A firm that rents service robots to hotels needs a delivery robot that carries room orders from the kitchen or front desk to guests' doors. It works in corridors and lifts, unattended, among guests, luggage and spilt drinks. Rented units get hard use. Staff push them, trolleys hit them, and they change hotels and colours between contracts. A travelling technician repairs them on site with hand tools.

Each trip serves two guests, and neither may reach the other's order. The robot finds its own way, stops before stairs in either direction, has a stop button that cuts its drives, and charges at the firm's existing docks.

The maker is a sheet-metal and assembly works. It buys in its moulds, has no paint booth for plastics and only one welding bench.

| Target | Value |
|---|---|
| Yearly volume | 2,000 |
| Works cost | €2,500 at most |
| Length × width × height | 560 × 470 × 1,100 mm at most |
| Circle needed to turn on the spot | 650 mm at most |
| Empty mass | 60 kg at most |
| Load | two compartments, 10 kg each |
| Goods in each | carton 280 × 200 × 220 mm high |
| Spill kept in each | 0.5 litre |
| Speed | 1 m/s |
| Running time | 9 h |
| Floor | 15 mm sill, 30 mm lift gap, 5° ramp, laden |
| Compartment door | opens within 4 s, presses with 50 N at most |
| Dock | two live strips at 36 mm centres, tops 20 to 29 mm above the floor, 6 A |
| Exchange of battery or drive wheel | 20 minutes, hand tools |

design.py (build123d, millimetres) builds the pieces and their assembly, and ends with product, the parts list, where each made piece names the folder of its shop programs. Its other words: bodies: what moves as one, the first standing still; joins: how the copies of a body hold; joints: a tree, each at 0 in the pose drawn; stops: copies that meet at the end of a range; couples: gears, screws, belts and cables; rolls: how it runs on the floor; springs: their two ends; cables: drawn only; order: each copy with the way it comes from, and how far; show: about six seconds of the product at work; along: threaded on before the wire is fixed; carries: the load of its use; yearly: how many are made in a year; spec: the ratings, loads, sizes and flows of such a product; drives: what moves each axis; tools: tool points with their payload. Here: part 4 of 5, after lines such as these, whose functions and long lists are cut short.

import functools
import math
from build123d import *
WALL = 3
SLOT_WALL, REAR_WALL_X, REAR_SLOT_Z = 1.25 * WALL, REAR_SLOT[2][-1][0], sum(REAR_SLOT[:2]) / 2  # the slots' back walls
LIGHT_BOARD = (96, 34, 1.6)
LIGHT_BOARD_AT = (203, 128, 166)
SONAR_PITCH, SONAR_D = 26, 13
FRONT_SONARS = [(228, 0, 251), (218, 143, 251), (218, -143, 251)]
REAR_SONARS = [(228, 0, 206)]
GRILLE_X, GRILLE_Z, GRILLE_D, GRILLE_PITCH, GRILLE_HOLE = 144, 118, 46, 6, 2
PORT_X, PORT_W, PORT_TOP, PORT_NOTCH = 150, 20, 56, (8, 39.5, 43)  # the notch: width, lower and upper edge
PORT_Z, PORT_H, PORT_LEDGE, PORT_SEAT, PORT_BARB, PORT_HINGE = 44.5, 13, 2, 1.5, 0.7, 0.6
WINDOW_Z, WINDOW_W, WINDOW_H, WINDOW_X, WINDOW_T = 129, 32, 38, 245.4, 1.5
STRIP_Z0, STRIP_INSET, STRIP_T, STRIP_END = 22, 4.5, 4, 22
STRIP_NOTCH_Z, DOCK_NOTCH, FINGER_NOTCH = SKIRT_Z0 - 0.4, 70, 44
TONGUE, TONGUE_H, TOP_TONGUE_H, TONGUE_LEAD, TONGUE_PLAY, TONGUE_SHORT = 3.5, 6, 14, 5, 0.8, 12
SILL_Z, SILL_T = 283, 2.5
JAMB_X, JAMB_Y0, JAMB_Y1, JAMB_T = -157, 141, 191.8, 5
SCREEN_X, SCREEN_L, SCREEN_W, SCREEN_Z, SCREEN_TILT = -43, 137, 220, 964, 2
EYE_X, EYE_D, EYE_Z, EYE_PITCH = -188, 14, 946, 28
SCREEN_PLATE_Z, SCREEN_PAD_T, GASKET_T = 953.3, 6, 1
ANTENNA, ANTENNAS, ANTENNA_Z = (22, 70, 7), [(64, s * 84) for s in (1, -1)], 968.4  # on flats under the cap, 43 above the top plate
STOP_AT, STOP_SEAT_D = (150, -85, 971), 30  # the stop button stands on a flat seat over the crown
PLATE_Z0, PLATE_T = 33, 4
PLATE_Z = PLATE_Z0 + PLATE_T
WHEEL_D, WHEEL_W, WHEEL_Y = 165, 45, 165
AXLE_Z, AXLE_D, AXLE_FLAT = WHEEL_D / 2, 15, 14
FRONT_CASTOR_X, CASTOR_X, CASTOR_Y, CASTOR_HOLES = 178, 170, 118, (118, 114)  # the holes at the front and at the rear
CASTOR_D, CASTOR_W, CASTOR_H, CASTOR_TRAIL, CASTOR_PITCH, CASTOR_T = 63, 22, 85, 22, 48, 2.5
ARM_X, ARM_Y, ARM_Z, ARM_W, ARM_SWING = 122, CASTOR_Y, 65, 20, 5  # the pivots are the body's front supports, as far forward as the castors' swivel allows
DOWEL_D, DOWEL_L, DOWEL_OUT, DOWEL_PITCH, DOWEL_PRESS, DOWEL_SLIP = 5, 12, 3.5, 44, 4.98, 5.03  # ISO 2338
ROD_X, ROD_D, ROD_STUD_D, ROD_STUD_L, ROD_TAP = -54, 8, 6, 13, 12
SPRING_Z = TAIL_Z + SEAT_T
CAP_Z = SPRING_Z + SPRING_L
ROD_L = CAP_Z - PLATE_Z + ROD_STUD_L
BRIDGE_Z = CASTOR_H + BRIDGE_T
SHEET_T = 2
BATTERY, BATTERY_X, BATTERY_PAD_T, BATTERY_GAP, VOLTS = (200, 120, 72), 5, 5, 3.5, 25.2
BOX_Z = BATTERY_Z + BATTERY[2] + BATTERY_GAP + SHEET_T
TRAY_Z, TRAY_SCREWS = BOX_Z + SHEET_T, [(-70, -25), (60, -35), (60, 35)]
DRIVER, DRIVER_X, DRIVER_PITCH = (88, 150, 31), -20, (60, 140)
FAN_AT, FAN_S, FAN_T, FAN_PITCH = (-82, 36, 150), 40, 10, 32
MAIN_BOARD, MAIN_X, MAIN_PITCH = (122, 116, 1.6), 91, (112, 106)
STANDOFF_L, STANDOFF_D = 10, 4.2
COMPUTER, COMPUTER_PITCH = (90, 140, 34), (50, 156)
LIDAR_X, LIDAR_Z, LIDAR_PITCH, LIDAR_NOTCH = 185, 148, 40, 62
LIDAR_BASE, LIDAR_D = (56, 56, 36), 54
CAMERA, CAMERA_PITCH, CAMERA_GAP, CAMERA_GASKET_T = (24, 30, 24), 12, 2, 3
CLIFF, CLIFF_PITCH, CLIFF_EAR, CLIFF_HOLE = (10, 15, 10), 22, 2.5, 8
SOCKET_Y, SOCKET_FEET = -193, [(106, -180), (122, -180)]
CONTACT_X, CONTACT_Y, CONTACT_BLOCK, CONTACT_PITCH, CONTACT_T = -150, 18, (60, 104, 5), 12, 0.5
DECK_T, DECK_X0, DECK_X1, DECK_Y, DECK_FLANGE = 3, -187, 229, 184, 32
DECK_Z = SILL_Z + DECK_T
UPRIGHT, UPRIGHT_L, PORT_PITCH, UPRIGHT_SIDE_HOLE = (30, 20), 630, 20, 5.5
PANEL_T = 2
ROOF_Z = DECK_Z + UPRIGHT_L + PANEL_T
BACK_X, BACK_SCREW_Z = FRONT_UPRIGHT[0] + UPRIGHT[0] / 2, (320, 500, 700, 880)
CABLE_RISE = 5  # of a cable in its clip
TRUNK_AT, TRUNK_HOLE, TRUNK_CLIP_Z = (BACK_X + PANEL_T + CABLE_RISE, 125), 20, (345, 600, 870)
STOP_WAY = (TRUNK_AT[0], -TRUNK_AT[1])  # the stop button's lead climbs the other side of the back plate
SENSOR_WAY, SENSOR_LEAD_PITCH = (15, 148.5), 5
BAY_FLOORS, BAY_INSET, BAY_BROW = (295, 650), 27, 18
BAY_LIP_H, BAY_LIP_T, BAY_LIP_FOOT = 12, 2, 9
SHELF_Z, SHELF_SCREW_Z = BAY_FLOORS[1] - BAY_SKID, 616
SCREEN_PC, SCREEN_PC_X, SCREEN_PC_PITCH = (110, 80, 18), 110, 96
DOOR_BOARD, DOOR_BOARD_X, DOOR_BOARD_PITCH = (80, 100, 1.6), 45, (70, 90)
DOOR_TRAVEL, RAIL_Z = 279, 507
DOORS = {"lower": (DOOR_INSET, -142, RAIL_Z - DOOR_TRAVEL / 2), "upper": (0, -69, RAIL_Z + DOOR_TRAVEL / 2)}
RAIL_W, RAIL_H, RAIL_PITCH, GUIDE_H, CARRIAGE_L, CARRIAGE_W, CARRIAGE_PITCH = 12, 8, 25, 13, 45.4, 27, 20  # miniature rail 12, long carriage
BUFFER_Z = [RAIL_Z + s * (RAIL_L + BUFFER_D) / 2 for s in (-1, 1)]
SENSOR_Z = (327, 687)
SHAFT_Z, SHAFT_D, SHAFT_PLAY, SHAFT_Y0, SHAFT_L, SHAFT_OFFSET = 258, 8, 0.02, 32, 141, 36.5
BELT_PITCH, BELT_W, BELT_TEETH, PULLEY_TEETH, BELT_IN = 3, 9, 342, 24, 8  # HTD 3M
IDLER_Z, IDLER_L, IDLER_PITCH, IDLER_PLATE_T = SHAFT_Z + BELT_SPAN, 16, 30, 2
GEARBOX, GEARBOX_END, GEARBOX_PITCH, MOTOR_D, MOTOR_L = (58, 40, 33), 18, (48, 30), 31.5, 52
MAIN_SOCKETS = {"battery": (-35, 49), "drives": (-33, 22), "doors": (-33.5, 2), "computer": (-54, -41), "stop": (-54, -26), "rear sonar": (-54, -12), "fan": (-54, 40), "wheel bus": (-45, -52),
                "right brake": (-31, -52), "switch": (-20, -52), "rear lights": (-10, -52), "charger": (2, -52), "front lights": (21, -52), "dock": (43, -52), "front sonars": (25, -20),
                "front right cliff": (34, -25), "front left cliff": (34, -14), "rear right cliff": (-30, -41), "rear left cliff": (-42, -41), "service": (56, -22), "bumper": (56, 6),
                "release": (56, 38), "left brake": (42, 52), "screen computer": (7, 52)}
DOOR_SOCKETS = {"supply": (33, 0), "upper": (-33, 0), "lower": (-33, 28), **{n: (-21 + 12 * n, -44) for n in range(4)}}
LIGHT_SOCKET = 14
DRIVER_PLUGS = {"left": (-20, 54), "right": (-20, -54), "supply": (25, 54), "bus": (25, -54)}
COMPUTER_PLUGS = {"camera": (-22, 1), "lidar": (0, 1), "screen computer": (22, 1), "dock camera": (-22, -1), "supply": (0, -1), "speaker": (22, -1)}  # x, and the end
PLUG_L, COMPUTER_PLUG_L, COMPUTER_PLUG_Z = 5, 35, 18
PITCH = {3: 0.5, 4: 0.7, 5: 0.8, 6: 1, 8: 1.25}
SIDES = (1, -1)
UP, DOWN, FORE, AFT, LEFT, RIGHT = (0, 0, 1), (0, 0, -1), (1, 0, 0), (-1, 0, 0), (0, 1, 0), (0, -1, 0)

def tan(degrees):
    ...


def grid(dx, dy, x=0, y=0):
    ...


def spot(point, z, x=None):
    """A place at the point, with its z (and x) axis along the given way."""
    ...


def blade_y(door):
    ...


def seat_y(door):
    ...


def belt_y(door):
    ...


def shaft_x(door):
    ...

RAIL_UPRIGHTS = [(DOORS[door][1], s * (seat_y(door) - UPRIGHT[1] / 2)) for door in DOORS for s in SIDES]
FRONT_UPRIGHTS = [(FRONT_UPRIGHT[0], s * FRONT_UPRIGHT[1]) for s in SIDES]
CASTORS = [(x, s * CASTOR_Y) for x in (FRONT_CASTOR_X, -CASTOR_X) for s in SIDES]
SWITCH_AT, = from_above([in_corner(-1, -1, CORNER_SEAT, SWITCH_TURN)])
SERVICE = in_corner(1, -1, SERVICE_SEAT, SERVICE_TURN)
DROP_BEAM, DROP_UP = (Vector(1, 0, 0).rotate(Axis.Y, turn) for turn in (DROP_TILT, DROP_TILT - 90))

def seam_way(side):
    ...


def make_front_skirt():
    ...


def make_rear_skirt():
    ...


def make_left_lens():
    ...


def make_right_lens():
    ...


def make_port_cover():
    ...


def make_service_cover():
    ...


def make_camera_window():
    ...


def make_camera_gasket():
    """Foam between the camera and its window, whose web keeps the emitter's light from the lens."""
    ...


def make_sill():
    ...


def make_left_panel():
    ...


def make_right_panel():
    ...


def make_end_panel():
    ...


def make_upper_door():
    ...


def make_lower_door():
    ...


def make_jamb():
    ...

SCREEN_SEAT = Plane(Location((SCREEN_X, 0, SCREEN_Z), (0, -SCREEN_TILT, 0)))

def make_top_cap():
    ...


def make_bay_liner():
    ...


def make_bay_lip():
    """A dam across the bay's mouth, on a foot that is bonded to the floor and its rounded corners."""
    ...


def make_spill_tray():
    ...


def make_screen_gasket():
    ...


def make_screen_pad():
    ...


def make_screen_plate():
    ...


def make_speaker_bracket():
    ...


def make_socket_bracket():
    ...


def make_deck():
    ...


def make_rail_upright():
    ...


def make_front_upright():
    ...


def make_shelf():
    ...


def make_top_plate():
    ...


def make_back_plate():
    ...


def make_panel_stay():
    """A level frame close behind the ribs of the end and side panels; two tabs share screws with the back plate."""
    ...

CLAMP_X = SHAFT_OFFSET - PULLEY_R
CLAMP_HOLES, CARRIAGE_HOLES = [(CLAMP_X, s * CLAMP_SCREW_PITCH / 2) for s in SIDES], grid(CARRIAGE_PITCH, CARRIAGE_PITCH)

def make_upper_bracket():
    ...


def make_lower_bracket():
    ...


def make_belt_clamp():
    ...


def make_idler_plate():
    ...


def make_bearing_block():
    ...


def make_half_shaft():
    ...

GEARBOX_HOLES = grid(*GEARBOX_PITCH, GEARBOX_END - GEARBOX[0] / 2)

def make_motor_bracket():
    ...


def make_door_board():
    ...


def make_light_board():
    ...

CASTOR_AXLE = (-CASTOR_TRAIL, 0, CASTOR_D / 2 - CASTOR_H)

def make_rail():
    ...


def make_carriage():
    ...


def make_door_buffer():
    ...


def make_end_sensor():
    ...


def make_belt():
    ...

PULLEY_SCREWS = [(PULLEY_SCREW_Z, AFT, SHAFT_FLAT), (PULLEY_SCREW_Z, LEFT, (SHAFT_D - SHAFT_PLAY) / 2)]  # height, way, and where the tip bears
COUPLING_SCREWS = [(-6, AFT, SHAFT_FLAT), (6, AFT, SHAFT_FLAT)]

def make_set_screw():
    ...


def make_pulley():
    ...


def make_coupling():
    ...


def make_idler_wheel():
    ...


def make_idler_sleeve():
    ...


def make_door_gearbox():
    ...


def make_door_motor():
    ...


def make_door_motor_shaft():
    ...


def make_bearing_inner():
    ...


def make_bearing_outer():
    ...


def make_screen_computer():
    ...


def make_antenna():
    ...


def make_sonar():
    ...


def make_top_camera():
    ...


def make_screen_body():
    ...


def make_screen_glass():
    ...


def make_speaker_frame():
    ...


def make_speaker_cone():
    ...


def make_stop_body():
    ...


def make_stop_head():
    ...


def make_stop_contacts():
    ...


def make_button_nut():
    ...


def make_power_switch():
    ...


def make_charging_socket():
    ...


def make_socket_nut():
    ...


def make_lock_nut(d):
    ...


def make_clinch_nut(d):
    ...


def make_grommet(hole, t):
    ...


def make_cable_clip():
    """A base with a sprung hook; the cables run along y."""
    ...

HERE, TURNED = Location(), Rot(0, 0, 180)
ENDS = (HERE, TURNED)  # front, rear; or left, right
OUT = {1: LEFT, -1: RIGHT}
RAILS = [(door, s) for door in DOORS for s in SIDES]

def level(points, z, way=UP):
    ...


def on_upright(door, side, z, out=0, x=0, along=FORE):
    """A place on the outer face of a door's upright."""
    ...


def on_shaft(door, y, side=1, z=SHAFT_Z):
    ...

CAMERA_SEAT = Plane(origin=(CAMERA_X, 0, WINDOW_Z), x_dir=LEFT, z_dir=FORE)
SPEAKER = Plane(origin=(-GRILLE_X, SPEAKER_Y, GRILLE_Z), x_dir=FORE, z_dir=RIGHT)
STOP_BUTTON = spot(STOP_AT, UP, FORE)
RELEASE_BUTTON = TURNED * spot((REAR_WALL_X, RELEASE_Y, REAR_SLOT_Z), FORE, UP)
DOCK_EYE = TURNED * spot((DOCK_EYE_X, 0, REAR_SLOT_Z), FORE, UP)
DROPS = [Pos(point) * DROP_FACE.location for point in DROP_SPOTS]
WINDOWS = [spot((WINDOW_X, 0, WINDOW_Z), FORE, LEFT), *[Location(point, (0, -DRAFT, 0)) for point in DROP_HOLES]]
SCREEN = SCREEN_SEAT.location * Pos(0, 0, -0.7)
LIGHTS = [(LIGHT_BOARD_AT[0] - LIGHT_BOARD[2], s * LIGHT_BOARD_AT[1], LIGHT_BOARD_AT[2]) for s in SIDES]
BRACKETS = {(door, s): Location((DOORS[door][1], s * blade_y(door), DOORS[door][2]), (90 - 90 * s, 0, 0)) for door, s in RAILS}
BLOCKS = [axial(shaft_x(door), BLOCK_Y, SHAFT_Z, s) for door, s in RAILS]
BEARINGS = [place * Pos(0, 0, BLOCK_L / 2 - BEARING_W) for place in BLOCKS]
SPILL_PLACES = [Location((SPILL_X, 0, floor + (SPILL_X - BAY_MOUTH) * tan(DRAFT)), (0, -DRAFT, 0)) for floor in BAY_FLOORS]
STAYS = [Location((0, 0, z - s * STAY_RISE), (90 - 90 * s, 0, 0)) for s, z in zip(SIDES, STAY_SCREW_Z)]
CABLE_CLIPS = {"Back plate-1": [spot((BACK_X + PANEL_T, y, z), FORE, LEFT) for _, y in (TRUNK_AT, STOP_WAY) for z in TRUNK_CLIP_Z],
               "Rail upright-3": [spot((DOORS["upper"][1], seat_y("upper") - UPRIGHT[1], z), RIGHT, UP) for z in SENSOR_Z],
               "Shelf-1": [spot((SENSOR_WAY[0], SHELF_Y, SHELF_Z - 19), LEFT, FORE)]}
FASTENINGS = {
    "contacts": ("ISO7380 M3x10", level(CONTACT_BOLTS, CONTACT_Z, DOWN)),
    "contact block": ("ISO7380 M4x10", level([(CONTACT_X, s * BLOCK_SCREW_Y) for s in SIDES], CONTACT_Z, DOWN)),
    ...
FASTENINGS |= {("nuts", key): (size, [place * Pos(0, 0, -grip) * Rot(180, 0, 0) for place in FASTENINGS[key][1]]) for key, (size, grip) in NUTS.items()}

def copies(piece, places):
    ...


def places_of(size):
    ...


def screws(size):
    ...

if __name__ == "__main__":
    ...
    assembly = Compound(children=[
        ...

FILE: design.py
        CAMERA_SEAT.offset(CAMERA[2]).location * make_camera_gasket(),  # Camera gasket-1
        Pos(0, 0, PLATE_Z) * make_speaker_bracket(),  # Speaker bracket-1
        SPEAKER.location * make_speaker_frame(),  # Speaker frame-1
        SPEAKER.location * make_speaker_cone(),  # Speaker cone-1
        Pos(0, 0, PLATE_Z) * make_socket_bracket(),  # Socket bracket-1
        spot((PORT_X, SOCKET_Y, PORT_Z), RIGHT) * make_charging_socket(),  # Charging socket-1
        spot((PORT_X, SOCKET_Y + SHEET_T, PORT_Z), LEFT, FORE) * make_socket_nut(),  # Socket nut-1
        Pos(0, 0, SILL_Z) * make_deck(),  # Deck-1
        *copies(make_grommet(TRUNK_HOLE, DECK_T), level([TRUNK_AT, SENSOR_WAY, STOP_WAY], SILL_Z)),  # Deck grommet
        spot((DOOR_BOARD_X, 0, DECK_Z - STANDOFF_L), DOWN, FORE) * make_door_board(),  # Door board-1
        *copies(make_rail_upright(), [Pos(x, y, DECK_Z) * ENDS[y < 0] for x, y in RAIL_UPRIGHTS]),  # Rail upright
        *copies(make_front_upright(), [Pos(x, y, DECK_Z) * ENDS[y < 0] for x, y in FRONT_UPRIGHTS]),  # Front upright
        Pos(0, 0, SHELF_Z) * make_shelf(),  # Shelf-1
        spot((BACK_X, 0, 0), FORE, LEFT) * make_back_plate(),  # Back plate-1
        *copies(make_panel_stay(), STAYS),  # Panel stay
        Pos(0, 0, ROOF_Z) * make_top_plate(),  # Top plate-1
        *copies(make_grommet(TRUNK_HOLE, PANEL_T), level([TRUNK_AT, STOP_WAY], ROOF_Z - PANEL_T)),  # Top grommet
        *copies(make_cable_clip(), [place for places in CABLE_CLIPS.values() for place in places]),  # Cable clip
        Pos(SCREEN_PC_X, 0, ROOF_Z) * make_screen_computer(),  # Screen computer-1
        *copies(make_antenna(), level(ANTENNAS, ANTENNA_Z)),  # Antenna
        *copies(make_motor_bracket(), [Pos(shaft_x(door), 0, SHAFT_Z) for door in DOORS]),  # Motor bracket
        *copies(make_door_gearbox(), [on_shaft(door, 0) for door in DOORS]),  # Door gearbox
        *copies(make_door_motor(), [on_shaft(door, 0) for door in DOORS]),  # Door motor
        *copies(make_door_motor_shaft(), [on_shaft(door, 0) for door in DOORS]),  # Door motor shaft
        *copies(make_coupling(), [on_shaft(door, SHAFT_Y0, s) for door, s in RAILS]),  # Coupling
        *copies(make_half_shaft(), [on_shaft(door, SHAFT_Y0, s) for door, s in RAILS]),  # Half shaft
        *copies(make_bearing_block(), BLOCKS),  # Bearing block
        *copies(make_bearing_outer(), BEARINGS),  # Bearing outer ring
        *copies(make_bearing_inner(), BEARINGS),  # Bearing inner ring
        *copies(make_pulley(), [on_shaft(door, belt_y(door), s) for door, s in RAILS]),  # Pulley
        *copies(make_idler_plate(), [spot((DOORS[door][1], s * seat_y(door), IDLER_Z), OUT[s], FORE) for door, s in RAILS]),  # Idler plate
        *copies(make_idler_sleeve(), [on_shaft(door, belt_y(door), s, IDLER_Z) for door, s in RAILS]),  # Idler sleeve
        *copies(make_idler_wheel(), [on_shaft(door, belt_y(door), s, IDLER_Z) for door, s in RAILS]),  # Idler wheel
        *copies(make_belt(), [on_shaft(door, belt_y(door), s) for door, s in RAILS]),  # Belt
        *copies(make_rail(), [on_upright(door, s, RAIL_Z, along=UP) for door, s in RAILS]),  # Rail
        *copies(make_carriage(), [on_upright(door, s, DOORS[door][2], along=UP) for door, s in RAILS]),  # Carriage
        *copies(make_door_buffer(), [on_upright(door, s, z) for door, s in RAILS for z in BUFFER_Z]),  # Door buffer
        *copies(make_end_sensor(), [on_upright(door, 1, z) for door in DOORS for z in SENSOR_Z]),  # End sensor
        *copies(make_belt_clamp(), [spot((DOORS[door][1] + CLAMP_X, s * blade_y(door), DOORS[door][2]), OUT[-s], FORE) for door, s in RAILS]),  # Belt clamp
        *copies(make_lower_bracket(), [BRACKETS["lower", s] for s in SIDES]),  # Lower bracket
        *copies(make_upper_bracket(), [BRACKETS["upper", s] for s in SIDES]),  # Upper bracket
        HERE * make_lower_door(),  # Lower door-1
        HERE * make_upper_door(),  # Upper door-1
        *copies(make_jamb(), [spot((JAMB_X - JAMB_T, 0, 0), FORE, LEFT), spot((JAMB_X, 0, 0), AFT, RIGHT)]),  # Jamb
        *copies(make_bay_liner(), [Pos(0, 0, floor) for floor in BAY_FLOORS]),  # Bay liner
        *copies(make_bay_lip(), [Pos(0, 0, floor) for floor in BAY_FLOORS]),  # Bay lip
        *copies(make_spill_tray(), SPILL_PLACES),  # Spill tray
        HERE * make_sill(),  # Sill-1

        HERE * make_left_panel(),  # Left panel-1
        HERE * make_right_panel(),  # Right panel-1
        HERE * make_end_panel(),  # End panel-1
        HERE * make_top_cap(),  # Top cap-1
        SCREEN_SEAT.location * make_screen_gasket(),  # Screen gasket-1
        SCREEN * make_screen_body(),  # Screen body-1
        SCREEN * make_screen_glass(),  # Screen glass-1
        Pos(SCREEN_X, 0, SCREEN_PLATE_Z) * make_screen_pad(),  # Screen pad-1
        Pos(SCREEN_X, 0, SCREEN_PLATE_Z) * make_screen_plate(),  # Screen plate-1
        Pos(EYE_X, 0, EYE_Z) * make_top_camera(),  # Top camera-1
        HERE * make_front_skirt(),  # Front skirt-1
        TURNED * make_rear_skirt(),  # Rear skirt-1
        *copies(make_left_lens(), ENDS),  # Left lens
        *copies(make_right_lens(), ENDS),  # Right lens
        *copies(make_light_board(), [end * spot(point, FORE, LEFT) for end in ENDS for point in LIGHTS]),  # Light board
        *copies(make_sonar(), [end * spot(point, FORE, LEFT) for end, points in zip(ENDS, (FRONT_SONARS, REAR_SONARS)) for point in points]),  # Sonar
        *copies(make_camera_window(), WINDOWS),  # Camera window
        HERE * make_port_cover(),  # Port cover-1
        HERE * make_service_cover(),  # Service cover-1
        DOCK_EYE * make_top_camera(),  # Dock camera-1
        RELEASE_BUTTON * make_power_switch(),  # Release switch-1
        RELEASE_BUTTON * Pos(0, 0, -SLOT_WALL - 4) * make_button_nut(),  # Release nut-1
        STOP_BUTTON * make_stop_body(),  # Stop body-1
        STOP_BUTTON * make_stop_head(),  # Stop head-1
        STOP_BUTTON * Pos(0, 0, -WALL - 4) * make_button_nut(),  # Stop nut-1
        STOP_BUTTON * make_stop_contacts(),  # Stop contacts-1
        *copies(make_set_screw(), places_of("ISO4026 M4x5")),  # Set screw M4x5
        *screws("ISO4762 M3x10"),  # Cap screw M3x10
        *screws("ISO4762 M5x12"),  # Cap screw M5x12
        *screws("ISO4762 M5x25"),  # Cap screw M5x25
        *screws("ISO4762 M6x25"),  # Cap screw M6x25
        *screws("ISO7380 M3x6"),  # Button screw M3x6
        *screws("ISO7380 M3x8"),  # Button screw M3x8
        *screws("ISO7380 M3x10"),  # Button screw M3x10
        *screws("ISO7380 M3x14"),  # Button screw M3x14
        *screws("ISO7380 M4x6"),  # Button screw M4x6
        *screws("ISO7380 M4x8"),  # Button screw M4x8
        *screws("ISO7380 M4x10"),  # Button screw M4x10
        *screws("ISO7380 M5x8"),  # Button screw M5x8
        *screws("ISO7380 M5x16"),  # Button screw M5x16
        *screws("ISO7380 M6x16"),  # Button screw M6x16
        *screws("ISO10642 M3x6"),  # Countersunk screw M3x6
        *screws("TAPPING 2.9x9.5"),  # Tapping screw 2.9x9.5
        *screws("TAPPING 2.9x13"),  # Tapping screw 2.9x13
        *screws("TAPPING 3.5x13"),  # Tapping screw 3.5x13
        *screws("TAPPING 4.2x13"),  # Tapping screw 4.2x13
        *copies(make_lock_nut(3), places_of("ISO10511 M3")),  # Lock nut M3
        *copies(make_lock_nut(5), places_of("ISO10511 M5")),  # Lock nut M5
        *copies(make_lock_nut(6), places_of("ISO10511 M6")),  # Lock nut M6
        *copies(make_clinch_nut(3), places_of("CLINCH M3")),  # Clinch nut M3
        *copies(make_clinch_nut(4), places_of("CLINCH M4")),  # Clinch nut M4
        *copies(make_clinch_nut(5), places_of("CLINCH M5")),  # Clinch nut M5
    ])


# ================================================================ Product
def named(piece, *numbers):
    return [f"{piece}-{n}" for n in numbers]


def each(number, *pieces):
    return [f"{piece}-{number}" for piece in pieces]


def fastener_name(size):
    kind, sizes = size.split()
    return {"ISO4026": "Set screw", "ISO4762": "Cap screw", "ISO7380": "Button screw", "ISO10642": "Countersunk screw", "TAPPING": "Tapping screw",
            "ISO10511": "Lock nut", "CLINCH": "Clinch nut"}[kind] + " " + sizes


def screws_of(key):
    """The names of the screws or nuts of one fastening."""
    size, places = FASTENINGS[key]
    before = sum(len(others) for kind, others in list(FASTENINGS.values())[:list(FASTENINGS).index(key)] if kind == size)
    return named(fastener_name(size), *range(before + 1, before + len(places) + 1))


def nuts_of(key):
    return screws_of(("nuts", key))


def xyz(vector):
    return [round(c, 4) + 0 for c in Vector(vector)]


def put(names, way=None, travel=None, **words):
    return {"put": [names] if isinstance(names, str) else names, **({"from": xyz(way), "travel": travel} if way else {}), **words}


def fasten(*keys, **words):
    """Steps that drive the screws or nuts of these fastenings, one for each way that they point."""
    steps = {}
    for key in keys:
        size, places = FASTENINGS[key]
        for name, place in zip(screws_of(key), places):
            way = tuple(xyz(place.z_axis.direction))
            steps.setdefault((size, way), put([], way, float(size.partition("x")[2] or 10) + 2, **words))["put"].append(name)
    return list(steps.values())


def group(name, steps, way, travel):
    """Steps that build a group aside and then put it in."""
    return [{"group": name, "steps": steps}, put("@" + name, way, travel)]


def made(folder, material, finish, **words):
    return {"folder": folder, "material": material, "finish": finish, **words}


def bought(unit, material, finish, grams, threads=None, **words):
    return {"bought": unit, "material": material, "finish": finish, "grams": grams, **({"threads": threads} if threads else {}), **words}


def thread(d, start, way, length, male=False, pitch=None):
    return {"male": male, "d": d, "pitch": pitch or PITCH[d], "from": xyz(start), "to": xyz(Vector(start) + Vector(way) * length)}


def set_screw_threads(grubs):
    return [thread(4, Vector(way) * 8 + (0, 0, z), -Vector(way), 4) for z, way, _ in grubs]


GREEN = "#5c9420 plastic"  # panels and doors are moulded white and wrapped in green film
WHITE, ZINC, BRIGHT = "white plastic", "zinc steel", "aluminium"
HUB = "brushless servo hub motor 6.5 inch, 24 V 150 W, 5 N m, with encoder, spring-applied holding brake 4 N m and polyurethane tyre"
CASTOR = "swivel castor with plate, polyurethane wheel 63, 50 kg"
DOOR_MOTOR = "self-locking worm gear motor 24 V 1 A, 100 rpm, 0.65 N m, two shaft ends 8 mm, with Hall encoder"  # 0.15 A idle; 28 % of its input comes out
RAIL = "profile rail and carriage miniature 12, long, cut to 324, 3.72 kN"
IDLER = "toothed idler HTD 3M, 24 teeth, 9 mm belt, on ball bearings, bore 5"
STOP = "emergency stop switch for a 16 mm hole, mushroom head 30, twist release, 2 NC, 5 A"
SWITCH = "latching push switch 16 mm, 36 V 5 A, with nut"
RELEASE = "momentary push switch 16 mm, 36 V 5 A, normally open, with nut"
LIDAR, FAN_UNIT = "lidar scanner 12 V 3 W, 25 m, 15 Hz", "fan 40 x 40 x 10, 12 V 1 W"
LOUDSPEAKER, TOUCH_SCREEN = "loudspeaker 52 mm square frame, 4 ohm 5 W", "touch screen 10.1 inch 1280 x 800, 5 V 3 W"

PIECES = {
    "Front skirt": made("front_skirt", "PC-ABS", WHITE),
    "Rear skirt": made("rear_skirt", "PC-ABS", WHITE),
    "Left lens": made("left_lens", "PC", "#e8f0ff plastic"),
    "Right lens": made("right_lens", "PC", "#e8f0ff plastic"),
    "Port cover": made("port_cover", "TPE", "light grey plastic"),
    "Camera window": made("camera_window", "acrylic", "#181418 plastic"),
    "Camera gasket": made("camera_gasket", "foam", "black foam"),
    "Edge strip": made("edge_strip", "mild steel S235", "black paint"),
    "Rear strip": made("rear_strip", "rubber EPDM", "black rubber"),
    "Sill": made("sill", "ABS", WHITE),
    "Left panel": made("left_panel", "ABS", GREEN),
    "Right panel": made("right_panel", "ABS", GREEN),
    "End panel": made("end_panel", "ABS", GREEN),
    "Upper door": made("upper_door", "PC-ABS", GREEN),
    "Lower door": made("lower_door", "PC-ABS", GREEN),
    "Jamb": made("jamb", "aluminium 5052-H32", "white paint"),
    "Top cap": made("top_cap", "ABS", WHITE),
    "Bay liner": made("bay_liner", "ABS", WHITE),
    "Bay lip": made("bay_lip", "ABS", WHITE),
    "Spill tray": made("spill_tray", "PP", "light grey plastic"),
    "Screen gasket": made("screen_gasket", "foam", "black foam"),
    "Screen pad": made("screen_pad", "foam", "black foam"),
    "Screen plate": made("screen_plate", "aluminium 5052-H32", BRIGHT),
    "Base plate": made("base_plate", "mild steel S235", "black paint"),
    "Castor bridge": made("castor_bridge", "mild steel S235", ZINC),
    "Castor seat": made("castor_seat", "mild steel S235", ZINC),
    "Post": made("post", "free-cutting steel 11SMnPb30", ZINC),
    "Seam strap": made("seam_strap", "galvanised steel DX51D", ZINC),
    "Battery box": made("battery_box", "galvanised steel DX51D", ZINC),
    "Battery sled": made("battery_sled", "galvanised steel DX51D", ZINC),
    "Battery pad": made("battery_pad", "foam", "black foam"),
    "Board tray": made("board_tray", "galvanised steel DX51D", ZINC),
    "Lidar bracket": made("lidar_bracket", "galvanised steel DX51D", ZINC),
    "Speaker bracket": made("speaker_bracket", "galvanised steel DX51D", ZINC),
    "Socket bracket": made("socket_bracket", "galvanised steel DX51D", ZINC),
    "Contact block": made("contact_block", "acetal (POM)", "black plastic"),
    "Charging contact": made("charging_contact", "phosphor bronze", "nickel", flexible=True),
    "Pivot fork": made("pivot_fork", "aluminium 6063-T6", BRIGHT),
    "Pivot pin": made("pivot_pin", "stainless steel 303", "stainless steel"),
    "Wheel arm": made("wheel_arm", "aluminium 6061-T6", BRIGHT),
    "Axle cap": made("axle_cap", "mild steel S235", ZINC),
    "Spring rod": made("spring_rod", "stainless steel 303", "stainless steel", threads=[thread(ROD_STUD_D, (0, 0, ROD_L), DOWN, ROD_STUD_L - 2, True)]),
    "Spring seat": made("spring_seat", "aluminium 6061-T6", BRIGHT),
    "Spring cap": made("spring_cap", "aluminium 6061-T6", BRIGHT),
    "Wheel spring": made("wheel_spring", "spring steel", "blackened steel"),
    "Arm stop": made("arm_stop", "rubber NBR", "black rubber"),
    "Deck": made("deck", "mild steel S235", ZINC),
    "Rail upright": made("rail_upright", "aluminium 6063-T6", BRIGHT),
    "Front upright": made("front_upright", "aluminium 6063-T6", BRIGHT),
    "Shelf": made("shelf", "aluminium 5052-H32", BRIGHT),
    "Back plate": made("back_plate", "aluminium 5052-H32", BRIGHT),
    "Panel stay": made("panel_stay", "aluminium 5052-H32", BRIGHT),
    "Top plate": made("top_plate", "aluminium 5052-H32", BRIGHT),
    "Upper bracket": made("upper_bracket", "aluminium 6063-T6", BRIGHT),
    "Lower bracket": made("lower_bracket", "aluminium 6063-T6", BRIGHT),
    "Belt clamp": made("belt_clamp", "acetal (POM)", "black plastic"),
    "Idler plate": made("idler_plate", "galvanised steel DX51D", ZINC),
    "Bearing block": made("bearing_block", "aluminium 6063-T6", BRIGHT),
    "Half shaft": made("half_shaft", "stainless steel 303", "stainless steel"),
    "Motor bracket": made("motor_bracket", "galvanised steel DX51D", ZINC),
    "Main board": made("main_board", "FR4", "green plastic"),
    "Door board": made("door_board", "FR4", "green plastic"),
    "Light board": made("light_board", "FR4", WHITE),
    "Service cover": made("service_cover", "TPE", "light grey plastic"),
    "Lidar shroud": made("lidar_shroud", "ABS", WHITE),
    "Wheel guard": made("wheel_guard", "ABS", "black plastic"),
    "Cliff bracket": made("cliff_bracket", "galvanised steel DX51D", ZINC),
    "Hub stator": bought(HUB, "electrical steel", "copper", 950),
    "Hub brake": bought(HUB, "steel", ZINC, 370),
    "Hub brake lining": bought(HUB, "plastic", "dark grey plastic", 9),
    "Hub inner rings": bought(HUB, "bearing steel", "ground steel", 20),
    "Hub outer rings": bought(HUB, "bearing steel", "ground steel", 45),
    "Hub shell": bought(HUB, "steel", "black paint", 1050),
    "Hub magnets": bought(HUB, "steel", "nickel", 110),
    "Hub cover": bought(HUB, "aluminium", "black paint", 130),
    "Tyre": bought(HUB, "polyurethane", "dark grey rubber", 450),
    "Castor plate": bought(CASTOR, "steel", ZINC, 95),
    "Castor fork": bought(CASTOR, "steel", ZINC, 110),
    "Castor wheel": bought(CASTOR, "polyurethane", "grey plastic", 75),
    "Pivot bush": bought("flanged plastic bush 10 x 12 x 7", "plastic", "dark grey plastic", 0.6),
    "Door gearbox": bought(DOOR_MOTOR, "zinc", ZINC, 230, [thread(4, (x, y, GEARBOX[2] / 2), DOWN, 6) for x, y in GEARBOX_HOLES]),
    "Door motor": bought(DOOR_MOTOR, "steel", ZINC, 160),
    "Door motor shaft": bought(DOOR_MOTOR, "steel", "ground steel", 25),
    "Coupling": bought("rigid shaft coupling 8 x 8, 22 long", "aluminium", BRIGHT, 9, set_screw_threads(COUPLING_SCREWS)),
    "Pulley": bought("flanged toothed pulley HTD 3M, 24 teeth, for a 9 mm belt, bore 8", "aluminium", BRIGHT, 14, set_screw_threads(PULLEY_SCREWS)),
    "Idler wheel": bought(IDLER, "aluminium", BRIGHT, 13),
    "Idler sleeve": bought(IDLER, "steel", "ground steel", 5),
    "Belt": bought("timing belt round-tooth 3 mm, 9 wide, endless, 1026 long, 342 teeth", "rubber", "black rubber", 20, flexible=True),
    "Rail": bought(RAIL, "bearing steel", "ground steel", 210),
    "Carriage": bought(RAIL, "bearing steel", "ground steel", 54, [thread(3, (x, y, GUIDE_H), DOWN, 3.5) for x, y in CARRIAGE_HOLES]),
    "Door buffer": bought("screw-on rubber buffer 12 x 10 with steel washer", "rubber", "black rubber", 1.5),
    "End sensor": bought("inductive proximity sensor, flat, 4 mm on all metals, 24 V 10 mA, NPN", "plastic", "blue plastic", 12),
    "Bearing inner ring": {"bought": "BEARING 608"},
    "Bearing outer ring": {"bought": "BEARING 608"},
    "Battery": bought("lithium-ion battery pack 25.2 V 28 Ah, 30 A, with protection board, thermistor and XT60 socket", "plastic", "blue plastic", 3300),
    "Wheel driver": bought("dual servo driver for hub motors 24 V, 2 x 15 A, 30 A peak, CAN, with stop input", "aluminium", "black paint", 430),
    "Computer": bought("fanless navigation computer 12 V 15 W", "aluminium", "dark grey paint", 650),
    "Screen computer": bought("Android screen computer 12 V 8 W with Wi-Fi and 4G", "aluminium", "dark grey paint", 190),
    "Antenna": bought("self-adhesive antenna for Wi-Fi and 4G", "plastic", "black plastic", 15),
    "Fan frame": bought(FAN_UNIT, "plastic", "black plastic", 11),
    "Fan rotor": bought(FAN_UNIT, "plastic", "black plastic", 6),
    "Lidar base": bought(LIDAR, "aluminium", "black paint", 130, [thread(3, (x, y, 0), UP, 7) for x, y in grid(LIDAR_PITCH, LIDAR_PITCH)]),
    "Lidar head": bought(LIDAR, "plastic", "black plastic", 60),
    "Depth camera": bought("time-of-flight depth camera, field 100 x 75 degrees, USB, 5 V 2 W", "aluminium", "dark grey paint", 35, [thread(3, (s * CAMERA_PITCH / 2, 0, 0), UP, 6) for s in SIDES]),
    "Shroud seal": bought("self-adhesive closed-cell foam tape 5 x 3", "foam", "black foam", 1, flexible=True),
    "Cliff sensor": bought("infrared time-of-flight cliff sensor 5 V 20 mA, range 20 to 1000, beam 4 degrees, with taught switching point", "plastic", "black plastic", 3),
    "Bumper": bought("safety contact edge, rubber 7 x 7.6, with 8k2 end resistor and lead", "rubber", "black rubber", 40, flexible=True),
    "Sonar": bought("ultrasonic ranging module, 5 V 15 mA", "plastic", "black plastic", 9),
    "Top camera": bought("camera module, USB, 5 V 1 W", "plastic", "black plastic", 6),
    "Dock camera": bought("camera module with infrared light, USB, 5 V 1 W", "plastic", "black plastic", 6),
    "Screen body": bought(TOUCH_SCREEN, "plastic", "black plastic", 260),
    "Screen glass": bought(TOUCH_SCREEN, "glass", "#9fb4c0 plastic", 70),
    "Speaker frame": bought(LOUDSPEAKER, "steel", ZINC, 104),
    "Speaker cone": bought(LOUDSPEAKER, "card", "black plastic", 2),
    "Stop body": bought(STOP, "pa6", "black plastic", 5, [thread(16, (0, 0, -0.5), DOWN, 9, True, 1)]),
    "Stop head": bought(STOP, "pa6", "red plastic", 6),
    "Stop nut": bought(STOP, "pa6", "grey plastic", 1.5, [thread(16, (0, 0, 0), UP, 4, pitch=1)]),
    "Stop contacts": bought(STOP, "pa6", "grey plastic", 5),
    "Power switch": bought(SWITCH, "stainless steel", "stainless steel", 14, [thread(16, (0, 0, 0), DOWN, 14, True, 1)]),
    "Switch nut": bought(SWITCH, "stainless steel", "stainless steel", 3, [thread(16, (0, 0, 0), UP, 4, pitch=1)]),
    "Release switch": bought(RELEASE, "stainless steel", "stainless steel", 14, [thread(16, (0, 0, 0), DOWN, 14, True, 1)]),
    "Release nut": bought(RELEASE, "stainless steel", "stainless steel", 3, [thread(16, (0, 0, 0), UP, 4, pitch=1)]),
    "Service socket": bought("three-pole socket in a screw-down case, 30 V 1 A", "plastic", "black plastic", 4),
    "Charging socket": {"bought": "JACK 5.5x2.1"},
    "Socket nut": bought("panel nut M8 x 1", "brass", "nickel", 0.6, [thread(8, (0, 0, 0), UP, 2, pitch=1)]),
    "Deck grommet": bought("rubber grommet 15 in a hole of 20, for 3 mm sheet", "rubber", "black rubber", 2, flexible=True),
    "Top grommet": bought("rubber grommet 15 in a hole of 20, for 2 mm sheet", "rubber", "black rubber", 2, flexible=True),
    "Bridge grommet": bought("rubber grommet 11 in a hole of 16, for 4 mm sheet", "rubber", "black rubber", 1.5, flexible=True),
    "Cable clip": bought("self-adhesive cable clip 16 x 16", "pa6", WHITE, 0.7),
    "E-clip": {"bought": "DIN6799 8"},
    "Dowel": {"bought": f"ISO2338 {DOWEL_D}x{DOWEL_L}"},
    "Standoff": {"bought": "STANDOFF M3x10"},
    **{fastener_name(size): {"bought": size} for size, _ in FASTENINGS.values()},
    "Button screw M5x8": {"bought": "ISO7380 M5x8", "finish": "blackened steel"},
}

HANDS = {"left": (1, 1), "right": (2, -1)}  # the number of each side's copies, and its side
CORNERS = dict(zip(("front left", "front right", "rear left", "rear right"), enumerate(CASTORS, 1)))
PAIRS = {door: [n for n, rail in enumerate(RAILS, 1) if rail[0] == door] for door in DOORS}  # the numbers of each door's left and right copies
FOUR = (1, 2, 3, 4)
BODIES, JOINTS, JOINS, STOPS, COUPLES, DRIVES, SPRINGS = {"frame": ["Base plate-1"]}, [], [], [], [], [], []


def joint(name, kind, on, at, axis, parts, **words):
    BODIES[name] = parts
    JOINTS.append({"name": name, "type": kind, "on": on, "moves": name, "at": xyz(at), "axis": xyz(axis), **words})


# The body stands on the pivots and the rear castors. Braking lifts those castors only at a friction of 1, so the tyres slide first.
for hand, (n, s) in HANDS.items():
    arm, wheel, bushes = f"{hand} arm", f"{hand} wheel", named("Pivot bush", 2 * n - 1, 2 * n)
    arm_screws = [name for key in (("axle", s), ("castor seat", s), ("castor", n), ("nuts", ("castor", n))) for name in screws_of(key)]
    joint(arm, "hinge", "frame", (ARM_X, s * ARM_Y, ARM_Z), LEFT,
          [*each(n, "Wheel arm", "Axle cap", "Hub stator", "Hub brake", "Hub inner rings", "Spring seat", "Castor seat", "Castor plate"), *bushes, *arm_screws], range=[-ARM_SWING, ARM_SWING])
    joint(wheel, "hinge", arm, (0, s * WHEEL_Y, AXLE_Z), LEFT, each(n, "Hub shell", "Hub magnets", "Hub cover", "Hub brake lining", "Hub outer rings", "Tyre"))
    JOINS += [[bush, f"Wheel arm-{n}", "press"] for bush in bushes]  # the bushes are sold oversize for an H7 bore, and are drawn as pressed in
    JOINS += [[dowel, f"Pivot fork-{n}", "press"] for dowel in named("Dowel", n, n + 2)]
    STOPS += [{"joint": arm, "at": -ARM_SWING, "between": each(n, "Wheel arm", "Arm stop")}, {"joint": arm, "at": ARM_SWING, "between": [f"Spring seat-{n}", f"Arm stop-{n + 2}"]}]
    SPRINGS.append({"copy": f"Wheel spring-{n}", "from": [arm, [ROD_X, s * ARM_Y, SPRING_Z]], "to": ["frame", [ROD_X, s * ARM_Y, CAP_Z]]})
    DRIVES.append({"joint": wheel, "by": each(n, "Hub stator", "Hub shell"), "rated": 5, "peak": 12, "speed": 840, "brake": True})

for corner, (n, (x, y)) in CORNERS.items():
    joint(f"{corner} swivel", "hinge", corner.split()[1] + " arm" if x > 0 else "frame", (x, y, CASTOR_H), UP, [f"Castor fork-{n}"])
    joint(f"{corner} castor", "hinge", f"{corner} swivel", Vector(x, y, CASTOR_H) + CASTOR_AXLE, LEFT, [f"Castor wheel-{n}"])

for m, (door, pair) in enumerate(PAIRS.items(), 1):
    leaf, shaft, title = f"{door} door", f"{door} shaft", door.title()
    stroke = [0, DOOR_TRAVEL] if door == "lower" else [-DOOR_TRAVEL, 0]
    joint(leaf, "slide", "frame", (DOORS[door][1], 0, DOORS[door][2]), UP, [f"{title} door-1", *named(f"{title} bracket", 1, 2), *named("Carriage", *pair), *named("Belt clamp", *pair),
                                                                           *[name for key in ("door", "carriages", "clamps") for name in screws_of((key, door))]], range=stroke)
    joint(shaft, "hinge", "frame", (shaft_x(door), 0, SHAFT_Z), LEFT,
          [f"Door motor shaft-{m}", *[name for n in pair for name in each(n, "Coupling", "Half shaft", "Bearing inner ring", "Pulley")], *screws_of(("hubs", door))])
    STOPS += [{"joint": leaf, "at": at, "between": [f"Carriage-{pair[0]}", f"Door buffer-{2 * pair[0] - 1 + k}"]} for k, at in enumerate(stroke)]
    COUPLES += [{"follows": shaft, "drive": leaf, "ratio": 360 / (PULLEY_TEETH * BELT_PITCH), "between": each(n, "Pulley", "Belt clamp"), "belt": f"Belt-{n}"} for n in pair]
    # The door board limits the motor to 0.7 A upward (0.42 N m, 37 N at the belts) and 0.4 A downward (17 N): with its weight, a door presses with 30 N at most either way.
    # Its brake is the self-locking worm
    DRIVES.append({"joint": leaf, "by": each(m, "Door gearbox", "Door motor shaft"), "rated": 30, "peak": 37, "speed": 100, "brake": True})
    for n, (hand, (_, s)) in zip(pair, HANDS.items()):
        joint(f"{door} {hand} idler", "hinge", "frame", (shaft_x(door), s * belt_y(door), IDLER_Z), LEFT, [f"Idler wheel-{n}"])
        COUPLES.append({"follows": f"{door} {hand} idler", "drive": shaft, "between": each(n, "Idler wheel", "Pulley"), "belt": f"Belt-{n}"})
        JOINS += [[*each(n, "Bearing outer ring", "Bearing block"), "glue"], [*each(n, "Bearing inner ring", "Half shaft"), "glue"]]  # with retaining compound

joint("fan", "hinge", "frame", FAN_AT, AFT, ["Fan rotor-1"])
joint("stop button", "slide", "frame", STOP_AT, DOWN, ["Stop head-1"], range=[0, 4], holds_by=["Stop head-1", "Stop body-1"])  # it latches, and is released by a twist

CLINCHED = {"fan": ["Board tray-1"] * 4, "speaker": ["Speaker bracket-1"] * 4, "straps": named("Seam strap", 1, 2, 1, 2), "tray": ["Battery box-1"] * 3,
            "lidar bracket": ["Battery box-1"] * 4, "wheel driver": ["Board tray-1"] * 4, **{("cliff sensor", s): named("Cliff bracket", n, n) for n, s in HANDS.values()},
            "motor brackets": named("Motor bracket", 1, 1, 2, 2), "screen computer": ["Top plate-1"] * 2, "seams": named("Seam strap", 1, 2, 1, 2)}  # the sheet that each clinch nut sits in
CLIPPED = [host for host, places in CABLE_CLIPS.items() for _ in places]
JOINS += [
    ["Edge strip-1", "Base plate-1", "weld"], ["Rear strip-1", "Base plate-1", "glue"], ["Bumper-1", "Edge strip-1", "glue"],
    ["Lidar shroud-1", "Lidar base-1", "glue"], ["Lidar shroud-1", "Lidar head-1", "glue"], ["Shroud seal-1", "Lidar shroud-1", "glue"],
    *[[lens, skirt_copy, "glue"] for n, skirt_copy in enumerate(("Front skirt-1", "Rear skirt-1"), 1) for lens in each(n, "Left lens", "Right lens")],
    *[[cover, "Front skirt-1", "glue"] for cover in (*named("Camera window", 1, 2, 3), "Port cover-1", "Service cover-1")], ["Camera gasket-1", "Depth camera-1", "glue"], ["Top camera-1", "Top cap-1", "glue"],
    *[[f"Standoff-{n}", "Board tray-1", "press"] for n in FOUR], *[[f"Standoff-{n + 4}", "Deck-1", "press"] for n in FOUR],
    *[[clinch, sheet, "press"] for key, sheets in CLINCHED.items() for clinch, sheet in zip(nuts_of(key), sheets)], *[[f"Cable clip-{n}", host, "glue"] for n, host in enumerate(CLIPPED, 1)],
    *[join for n in (1, 2) for join in ([f"Antenna-{n}", "Top cap-1", "glue"], [*each(n, "Bay lip", "Bay liner"), "glue"], [*each(n, "Spill tray", "Bay liner"), "rests"])],
    ["Battery pad-1", "Battery box-1", "glue"], ["Screen gasket-1", "Top cap-1", "glue"], ["Screen pad-1", "Screen plate-1", "glue"],
    ["Screen body-1", "Screen gasket-1", "glue"], *[[f"Arm stop-{n + k}", f"Spring rod-{n}", "press"] for n in (1, 2) for k in (0, 2)],
    *[[grommet, sheet, "snap"] for grommet, sheet in (("Deck grommet-1", "Deck-1"), ("Deck grommet-2", "Deck-1"), ("Deck grommet-3", "Deck-1"), ("Top grommet-1", "Top plate-1"), ("Top grommet-2", "Top plate-1"),
                                                      ("Bridge grommet-1", "Castor bridge-1"), ("Bridge grommet-2", "Base plate-1"))],
]


def castor_steps(n):
    return [put(each(n, "Castor plate", "Castor fork", "Castor wheel"), DOWN, 40), *fasten(("castor", n), ("nuts", ("castor", n)))]


def suspension_steps(hand):
    n, s = HANDS[hand]
    fork = [put(f"Pivot fork-{n}"), put(named("Dowel", n, n + 2), DOWN, 12)]
    bogie = [put(f"Wheel arm-{n}"), put(f"Pivot bush-{2 * n - 1}", LEFT, 10), put(f"Pivot bush-{2 * n}", RIGHT, 10), put(f"Castor seat-{n}", FORE, 100), *fasten(("castor seat", s)),
             *group(f"{hand} fork", fork, DOWN, 40), put(f"Pivot pin-{n}", OUT[s], 42), put(f"E-clip-{n}", (s, 0, 0), 16), *castor_steps(n)]
    return [*group(f"{hand} bogie", bogie, UP, 180),
            *[put(name, UP, 90) for name in (f"Spring seat-{n}", f"Wheel spring-{n}", f"Arm stop-{n + 2}", f"Spring cap-{n}", screws_of("spring caps")[n - 1])]]


def wheel_steps(hand):
    """A wheel goes in from below, last of all, and comes out the same way; its two leads part at plugs that hang in the bay."""
    n, s = HANDS[hand]
    hub = each(n, "Hub stator", "Hub brake", "Hub brake lining", "Hub inner rings", "Hub outer rings", "Hub shell", "Hub magnets", "Hub cover", "Tyre")
    return [put(hub, DOWN, 150), put(f"Axle cap-{n}", DOWN, 60), *fasten(("axle", s))]


def cliff_steps(hand):
    n, s = HANDS[hand]
    steps = [put(f"Cliff bracket-{n}"), *fasten(("nuts", ("cliff sensor", s))), put(f"Cliff sensor-{n}", -DROP_BEAM, 15), *fasten(("cliff sensor", s))]
    return group(f"{hand} cliff sensor", steps, DOWN, 40)


def strap_steps(hand):
    n, s = HANDS[hand]
    return group(f"{hand} strap", [put(f"Seam strap-{n}"), put(nuts_of("seams")[n - 1::2], -seam_way(s), 10), put(nuts_of("straps")[n - 1::2], UP, 10)], UP, 200)


def drive_steps(m, door):
    steps = [put(f"Motor bracket-{m}"), put(nuts_of("motor brackets")[2 * m - 2:2 * m], DOWN, 10), put(each(m, "Door gearbox", "Door motor", "Door motor shaft"), RIGHT, 25), *fasten(("gearbox", door))]
    for n, s in zip(PAIRS[door], SIDES):
        steps += [put(f"Coupling-{n}", OUT[s], 20), put(f"Half shaft-{n}", OUT[s], 20),
                  *group(f"bearing {n}", [put(f"Bearing block-{n}"), put(each(n, "Bearing outer ring", "Bearing inner ring"), OUT[s], 10)], OUT[s], 62), put(f"Pulley-{n}", OUT[s], 40)]
    return group(f"{door} drive", [*steps, *fasten(("hubs", door))], DOWN, 60)


def rail_steps(n, door, s):
    aside = {f"Carriage-{n}": [0, 0, -50 if door == "upper" else 50]}
    ends = [put(name, OUT[s], 15, aside=aside) for name in screws_of(("rail", door, s))[::6]]
    idler = [put(f"Idler plate-{n}"), put(each(n, "Idler sleeve", "Idler wheel"), OUT[-s], 10), *fasten(("idler", door, s), ("nuts", ("idler", door, s)))]
    return [put(each(n, "Rail", "Carriage"), OUT[s], 40), put(screws_of(("rail", door, s))[1:-1], OUT[s], 15), *ends,
            put(named("Door buffer", 2 * n - 1, 2 * n), OUT[s], 40), *group(f"idler {n}", idler, UP, 220)]


def door_steps(door):
    """A door slides in until both brackets' shoulders bear on their carriages."""
    title, clamps = door.title(), [put(f"Belt clamp-{n}", OUT[s], 30) for n, s in zip(PAIRS[door], SIDES)]
    leaf = [put(f"{title} door-1"), put(named(f"{title} bracket", 1, 2), FORE, 60), *fasten(("door", door))]
    return [*clamps, *group(f"{door} leaf", leaf, AFT, 220), *fasten(("carriages", door), ("clamps", door))]


ORDER = [
    put("Base plate-1"), put("Edge strip-1", DOWN, 20),
    *group("charging contacts", [put("Contact block-1"), put(named("Charging contact", 1, 2), UP, 20), *fasten("contacts", ("nuts", "contacts"))], DOWN, 20),
    *fasten("contact block"), put("Power switch-1", DOWN, 30), put("Switch nut-1", UP, 30), put("Bridge grommet-2", UP, 12),
    put("Rear strip-1", DOWN, 20), put("Bumper-1", DOWN, 20), put([*named("Cliff sensor", 3, 4), "Service socket-1"], UP, 20), *fasten("corners"),
    *group("bridge", [put("Castor bridge-1"), *castor_steps(3), *castor_steps(4), put("Bridge grommet-1", FORE, 12), put("Computer-1", UP, 20), *fasten("computer")], UP, 70),
    *fasten("bridge", ("nuts", "bridge")), put(named("Spring rod", 1, 2), UP, 200), *fasten("rods"), put(named("Arm stop", 1, 2), UP, 200),
    *suspension_steps("left"), *suspension_steps("right"), *fasten("forks"),
    *strap_steps("left"), *strap_steps("right"), *fasten("straps"), put(named("Wheel guard", 1, 2), UP, 200), *fasten("guards"),
    *group("box", [put("Battery box-1"), *fasten(("nuts", "tray"), ("nuts", "lidar bracket")), put("Battery pad-1", DOWN, 80)], UP, 200), *fasten("battery box"),
    *group("lidar", [put("Lidar bracket-1"), put("Depth camera-1", FORE, 20), *fasten("depth camera"), put("Camera gasket-1", FORE, 10),
                     put(["Lidar base-1", "Lidar head-1"], UP, 20), *fasten("lidar")], UP, 70), *fasten("lidar bracket"),
    *group("tray", [put("Board tray-1"), put(named("Standoff", *FOUR), DOWN, 15), *fasten(("nuts", "wheel driver"), ("nuts", "fan")), put(["Fan frame-1", "Fan rotor-1"], AFT, 15), *fasten("fan")], UP, 120),
    *fasten("tray"),
    put("Wheel driver-1", UP, 120), put("Main board-1", UP, 120), *fasten("wheel driver", "main board"),
    *group("shroud", [put("Lidar shroud-1"), put("Shroud seal-1", UP, 60)], UP, 50),
    *group("socket", [put("Socket bracket-1"), put("Charging socket-1", RIGHT, 20), put("Socket nut-1", LEFT, 20)], RIGHT, 50),
    *group("speaker seat", [put("Speaker bracket-1"), *fasten(("nuts", "speaker"))], RIGHT, 50), *fasten("small brackets"),
    put(["Speaker frame-1", "Speaker cone-1"], RIGHT, 60), *fasten("speaker"), put(named("Post", *FOUR), UP, 200), *fasten("post feet"),
    *group("cabinet frame", [
        put("Deck-1"), put(named("Standoff", 5, 6, 7, 8), UP, 15), put(named("Deck grommet", 1, 2, 3), UP, 15), put("Sill-1", AFT, 40), put("Door board-1", DOWN, 40), *fasten("sill", "door board"),
        *cliff_steps("left"), *cliff_steps("right"), *fasten("cliff brackets"),
        *[step for m, door in enumerate(DOORS, 1) for step in drive_steps(m, door)], *fasten("motor brackets", "bearing blocks"),
        put([*named("Rail upright", *FOUR), *named("Front upright", 1, 2)], UP, 30), *fasten("upright feet"),
        *[step for n, rail in enumerate(RAILS, 1) for step in rail_steps(n, *rail)], put(named("End sensor", *FOUR), LEFT, 40), *fasten("buffers", "end sensors"),
        put(named("Belt", *FOUR), in_place="wound"),
        *fasten("idler plates"), put("Shelf-1", AFT, 345), put("Back plate-1", FORE, 90), put(named("Panel stay", 1, 2), FORE, 190), *fasten("shelf", "back plate", "stays"),
        put(named("Cable clip", 1, 2, 3, 4, 5, 6), FORE, 12), put(named("Cable clip", 7, 8), path=[[0, -30, 0], [-180, 0, 0]]), put("Cable clip-9", LEFT, 12),
        *group("roof", [put("Top plate-1"), *fasten(("nuts", "screen computer")), put(named("Top grommet", 1, 2), UP, 10),
                        put("Screen computer-1", UP, 10), *fasten("screen computer")], UP, 20),
        *fasten("upright heads")], UP, 140), *fasten("post heads"),
    *group("top", [put("Top cap-1"), put("Screen gasket-1", DOWN, 60), put(["Screen body-1", "Screen glass-1"], DOWN, 60),
                   *group("screen backing", [put("Screen plate-1"), put("Screen pad-1", UP, 10)], DOWN, 60),
                   put(["Top camera-1", *named("Antenna", 1, 2)], DOWN, 60), *fasten("screen plate", "top camera"),
                   put(["Stop body-1", "Stop head-1"], UP, 50), put("Stop nut-1", DOWN, 60), put("Stop contacts-1", DOWN, 60)], UP, 40), *fasten("top cap"),
    put(named("Jamb", 1, 2), AFT, 100), *fasten("jambs"), put(named("Bay liner", 1, 2), AFT, 410), *fasten("liners"),
    put(named("Bay lip", 1, 2), AFT, 30), put(named("Spill tray", 1, 2), path=[[0, 0, BAY_LIP_H + 2], [-380, 0, 0]]),
    *door_steps("lower"), *door_steps("upper"),
    *[put(panel, path=[[0, 0, -TOP_TONGUE_H - 1], xyz(Vector(way) * 100)]) for panel, way in (("End panel-1", FORE), ("Left panel-1", LEFT), ("Right panel-1", RIGHT))],
    *fasten("side panels", "end panel"), *group("battery", [put("Battery sled-1"), put("Battery-1", UP, 40)], FORE, 350), *fasten("sled"),
    *group("front end", [put("Front skirt-1"), put([*each(1, "Left lens", "Right lens"), "Camera window-1"], FORE, 70), put(named("Camera window", 2, 3), UP, 45),
                         put(["Port cover-1", "Service cover-1"], RIGHT, 15),
                         put([*named("Light board", 1, 2), *named("Sonar", 1, 2, 3)], AFT, 240), *fasten("front skirt")], FORE, 260),
    *group("rear end", [put("Rear skirt-1"), put(each(2, "Left lens", "Right lens"), AFT, 70), put([*named("Light board", 3, 4), "Sonar-4", "Dock camera-1"], FORE, 240), *fasten("rear skirt"),
                        put("Release switch-1", AFT, 90), put("Release nut-1", FORE, 190)], AFT, 260),
    *fasten("lugs", "seams"), *wheel_steps("left"), *wheel_steps("right"),
]


def cable(d, finish, *corners):
    """A cable from corner to corner, bent at a little over three diameters."""
    points = [Vector(p) for p in corners]
    ways = [(b - a).normalized() for a, b in zip(points, points[1:])]
    through = [(points[0], ways[0])]
    for p, a, b in zip(points[1:], ways, ways[1:]):
        reach = 3.3 * d * tan(a.get_angle(b) / 2)
        through += [(p - a * reach, a), (p + b * reach, b)]
    return {"d": d, "finish": finish, "through": [["frame", xyz(p), xyz(way)] for p, way in [*through, (points[-1], ways[-1])]]}


def upright_run(point, z):
    """From a socket straight up or down to that height."""
    return point, (*point[:2], z)


def from_main(socket, z, across=0):
    u, v = MAIN_SOCKETS[socket]
    return upright_run((MAIN_X + u + across, v, BOX_Z + STANDOFF_L + MAIN_BOARD[2]), z)

def from_door_board(socket, z):
    u, v = DOOR_SOCKETS[socket]
    return upright_run((DOOR_BOARD_X + u, -v, DECK_Z - STANDOFF_L - DOOR_BOARD[2]), z)


def to_driver(plug, z):
    x, y = DRIVER_PLUGS[plug]
    return upright_run((DRIVER_X + x, y, TRAY_Z + DRIVER[2] + PLUG_L), z)[::-1]


def from_computer(plug, lane, z=None):
    """Straight out for the plug's length and by lane more, and then up to the height."""
    x, s = COMPUTER_PLUGS[plug]
    socket = Vector(x - CASTOR_X, s * (COMPUTER[1] / 2 + 1), BRIDGE_Z + COMPUTER_PLUG_Z)
    bend = (socket.X, s * (COMPUTER[1] / 2 + COMPUTER_PLUG_L + lane), socket.Z)
    return socket, bend, *([(*bend[:2], z)] if z else [])


def at_height(z, *points):
    return [(x, y, z) for x, y in points]


def to_rear_corner(point, z, lane):
    """Along the bogie, over the rear castor and down into a corner, to a part whose top is at z."""
    x, y = point
    s = math.copysign(1, y)
    return (-108, s * 97, lane), (-122, s * 148, lane - 4), (-186, s * 148, lane - 28), (x, y, lane - 46), (x, y, z)


def to_front_cliff(n, z):
    """Over the lidar slot's ceiling, into the back of a sensor."""
    back, behind = ((DROPS[n] * Pos(0, 0, CLIFF[2] + more)).position for more in (0, 20))
    return (behind.X - 24, behind.Y * 0.8, z), behind, back


def from_light(end, side, outer):
    x, y, z = LIGHT_BOARD_AT
    return upright_run((end * (x + 3), side * (y + (LIGHT_SOCKET if outer else -LIGHT_SOCKET)), z - LIGHT_BOARD[1] / 2), 135)


def from_sonar(point, side, end=1):
    x, y, z = point
    return [(end * (x - back), y + side * SONAR_PITCH / 2, z) for back in (1.6 + PLUG_L, 24)]


def from_hub(hand, x):
    """A lead leaves the hub's axle at x and turns upward; the loop that follows takes up the arm's swing."""
    s = HANDS[hand][1]
    return [[f"{hand} arm", [x, s * (ARM_Y - 9), AXLE_Z], list(OUT[-s])], [f"{hand} arm", [x, s * 88, AXLE_Z + 21], list(UP)]]


def motor_lead(hand):
    s = HANDS[hand][1]
    (x, y, _), plug = to_driver(hand, 0)
    return {"d": 6, "finish": BLACK, "through": [*from_hub(hand, -1.5), ["frame", [x / 2, s * 71, 190], xyz(Vector(x, y - s * 88).normalized())], ["frame", list(plug), list(DOWN)]]}


def brake_lead(hand, *corners):
    lead = cable(3, BLACK, (8, HANDS[hand][1] * 88, 140), *corners)
    return {**lead, "through": [*from_hub(hand, 3), *lead["through"]]}


def sensor_lead(n, door, z):
    """An end sensor's lead keeps 4 clear of the belts, close by the next upright, and runs through its clips and down through the deck."""
    x, y, hole = DOORS[door][1] + 13, seat_y(door) + 4, Vector(SENSOR_WAY) + Vector(grid(SENSOR_LEAD_PITCH, SENSOR_LEAD_PITCH)[(2, 0, 3, 1)[n]])
    clip_y, lane = seat_y("upper") - UPRIGHT[1] - CABLE_RISE, 247 + SENSOR_LEAD_PITCH * n
    beside = DOORS["upper"][1] - UPRIGHT[0] / 2 - 3.5
    bypass = at_height(z, *([(x + 10, y), (x + 22, y + 4.5), (beside, y + 4.5), (beside, clip_y), (hole.X - 30, clip_y)] if door == "lower" else [(hole.X - 30, y)]))
    return cable(3, GREY, (x, y, z), *bypass, (hole.X, hole.Y, z), (hole.X, hole.Y, lane), *from_door_board(n, lane)[::-1])


BLACK, GREY, RED = "black rubber", "grey rubber", "red rubber"
LANE_Z, TRUNK_Z, ROOF_PLUG_Z, SERVICE_AT = 200, 243, ROOF_Z + 9, SERVICE.position
PACK_PLUG, EYE_PLUG = Vector(BATTERY_X + BATTERY[0] / 2, 20, 66), CAMERA_SEAT.from_local_coords((CAMERA[0] / 2, 0, CAMERA[2] / 2))
ROOF_PLUG_X, DOCK_SCREW_X, BUMPER_Z = SCREEN_PC_X - SCREEN_PC[0] / 2 - PLUG_L, CONTACT_X - CONTACT_PITCH / 2, (STRIP_Z0 + STRIP_NOTCH_Z) / 2
# Supply: the 25.2 V 28 Ah pack feeds the main board through XT60 plugs, 4 mm2 wire and a 30 A blade fuse. The dock's contacts charge it at 6 A and the socket at 4 A, through diodes;
#   the controller senses both, and does not drive off with the charger's lead in.
# Drive rail, 25.2 V, 13 A rated and 30 A peak, behind the stop relay: the wheel driver (2 x 15 A) feeds both hub motors, each by one lead with phases, Hall sensors and encoder;
#   the door board (3 A fuse, two bridges limited to 0.7 A) feeds both door motors with their encoders, and the four end sensors. Both motors' leads are alike: OUT1 high lifts a door.
#   Before the relay closes, the controller charges the rail for 0.3 s through a transistor, a PTC and a resistor.
# Brakes: the main board opens both by their own leads (0.4 A each, held at 3 W) from the drive rail, and their springs close them when it fails. They hold 97 N, the laden robot on 8 degrees.
#   A key on the screen frees the wheels for pushing. Without the computers, the button in the rear slot opens the brakes for as long as it is held. It lies behind the power switch and
#   the stop switch, and with a dead pack or a blown fuse it is fed from the charger's socket.
# Stop switch: one contact opens the stop inputs of wheel driver and door board, by a core of their cables: the wheels brake, and each door is barred from the way that it was going
#   and backs off. The other breaks the relay's coil, which lets go 1.6 s later; the controller checks that the rail falls.
# 12 V, 5 A, from the main board's converter behind the power switch and a 4 A fuse: computer (2.1 A with lidar, depth camera, dock camera and loudspeaker), screen computer (1 A with
#   screen and top camera), fan (0.1 A) and four light boards (0.25 A, behind a PTC). 5 V, 0.2 A: four sonars and four cliff sensors. Cliff sensors and bumper have inputs on the main board.
#   CAN joins computer, main board, wheel driver, door board and service socket; Ethernet the two computers.
# Speeds: the controller holds the robot to 1 m/s, from which it stops in 0.28 m laden, and to 0.5 m/s near mapped stairs; the front cliff sensors look 0.44 ahead of its castors.
#   Astern it keeps to 0.15 m/s, or 6 mm, and the rear ones lie 79 ahead, or 35 until the castors have swung round.
#   Close to what lidar, camera or sonars see, it creeps at 0.07 m/s, from which the bumper stops it before the skirt touches.
# The leads to the skirts and the top cap lie in loops, 200 longer than their way, and are plugged in while the cover stands off.
CABLES = [
    cable(7, RED, PACK_PLUG, *at_height(PACK_PLUG.Z, (132, PACK_PLUG.Y), (132, 72)), (132, 72, 183), *from_main("battery", 183)[::-1]),
    cable(7, RED, *from_main("drives", 184), *to_driver("supply", 184)),
    cable(3, GREY, *from_main("wheel bus", 170), *to_driver("bus", 170)),
    *[motor_lead(hand) for hand in HANDS],
    brake_lead("left", (8, 88, 186), (30, 70, 186), (45, 63, 158), (110, 63, 158), *from_main("left brake", 158)[::-1]),
    brake_lead("right", (8, -88, 186), *from_main("right brake", 178)[::-1]),
    cable(5, BLACK, *from_main("doors", 178), *from_door_board("supply", 225)[::-1]),
    cable(5, BLACK, *from_door_board("upper", 161), (shaft_x("upper") + 13, 0, 161)),
    cable(5, BLACK, *from_door_board("lower", 209), (-72, -28, 209), (-72, 0, 161), (shaft_x("lower") + 13, 0, 161)),
    *[sensor_lead(n, door, z) for n, (door, z) in enumerate((door, z) for z in SENSOR_Z for door in DOORS)],
    cable(5, BLACK, *from_main("computer", LANE_Z), (37, -122, LANE_Z), *from_computer("supply", 17, LANE_Z)[::-1]),
    cable(5, GREY, *from_computer("lidar", 19, 172), *at_height(172, (LIDAR_X, 124), (LIDAR_X, LIDAR_BASE[1] / 2))),
    cable(4, BLACK, *from_computer("camera", 26, 163), (165, 131, 163), (170, 85, 140), (EYE_PLUG.X, 50, WINDOW_Z), EYE_PLUG),
    cable(3, BLACK, *from_computer("speaker", 10), *at_height(GRILLE_Z, (-102, -135), (-102, -174), (21 - GRILLE_X, -174))),
    cable(2.5, RED, *from_main("fan", 166), (-55, 40, 166), (-68, 40, 184), (-87, 40, 184), (-87, 40, FAN_AT[2] + FAN_S / 2)),
    cable(4, RED, *from_main("stop", TRUNK_Z), (110, -40, TRUNK_Z), (*STOP_WAY, TRUNK_Z), *at_height(ROOF_PLUG_Z, STOP_WAY, (226, STOP_WAY[1]), (226, -10), (197, -10), (197, STOP_AT[1])),
          *upright_run((*STOP_AT[:2], STOP_AT[2] - 29), ROOF_PLUG_Z)[::-1]),
    cable(4, BLACK, *from_main("switch", 156), (48, -97, 156), *to_rear_corner(SWITCH_AT, PLATE_Z0 + 26, 156)),
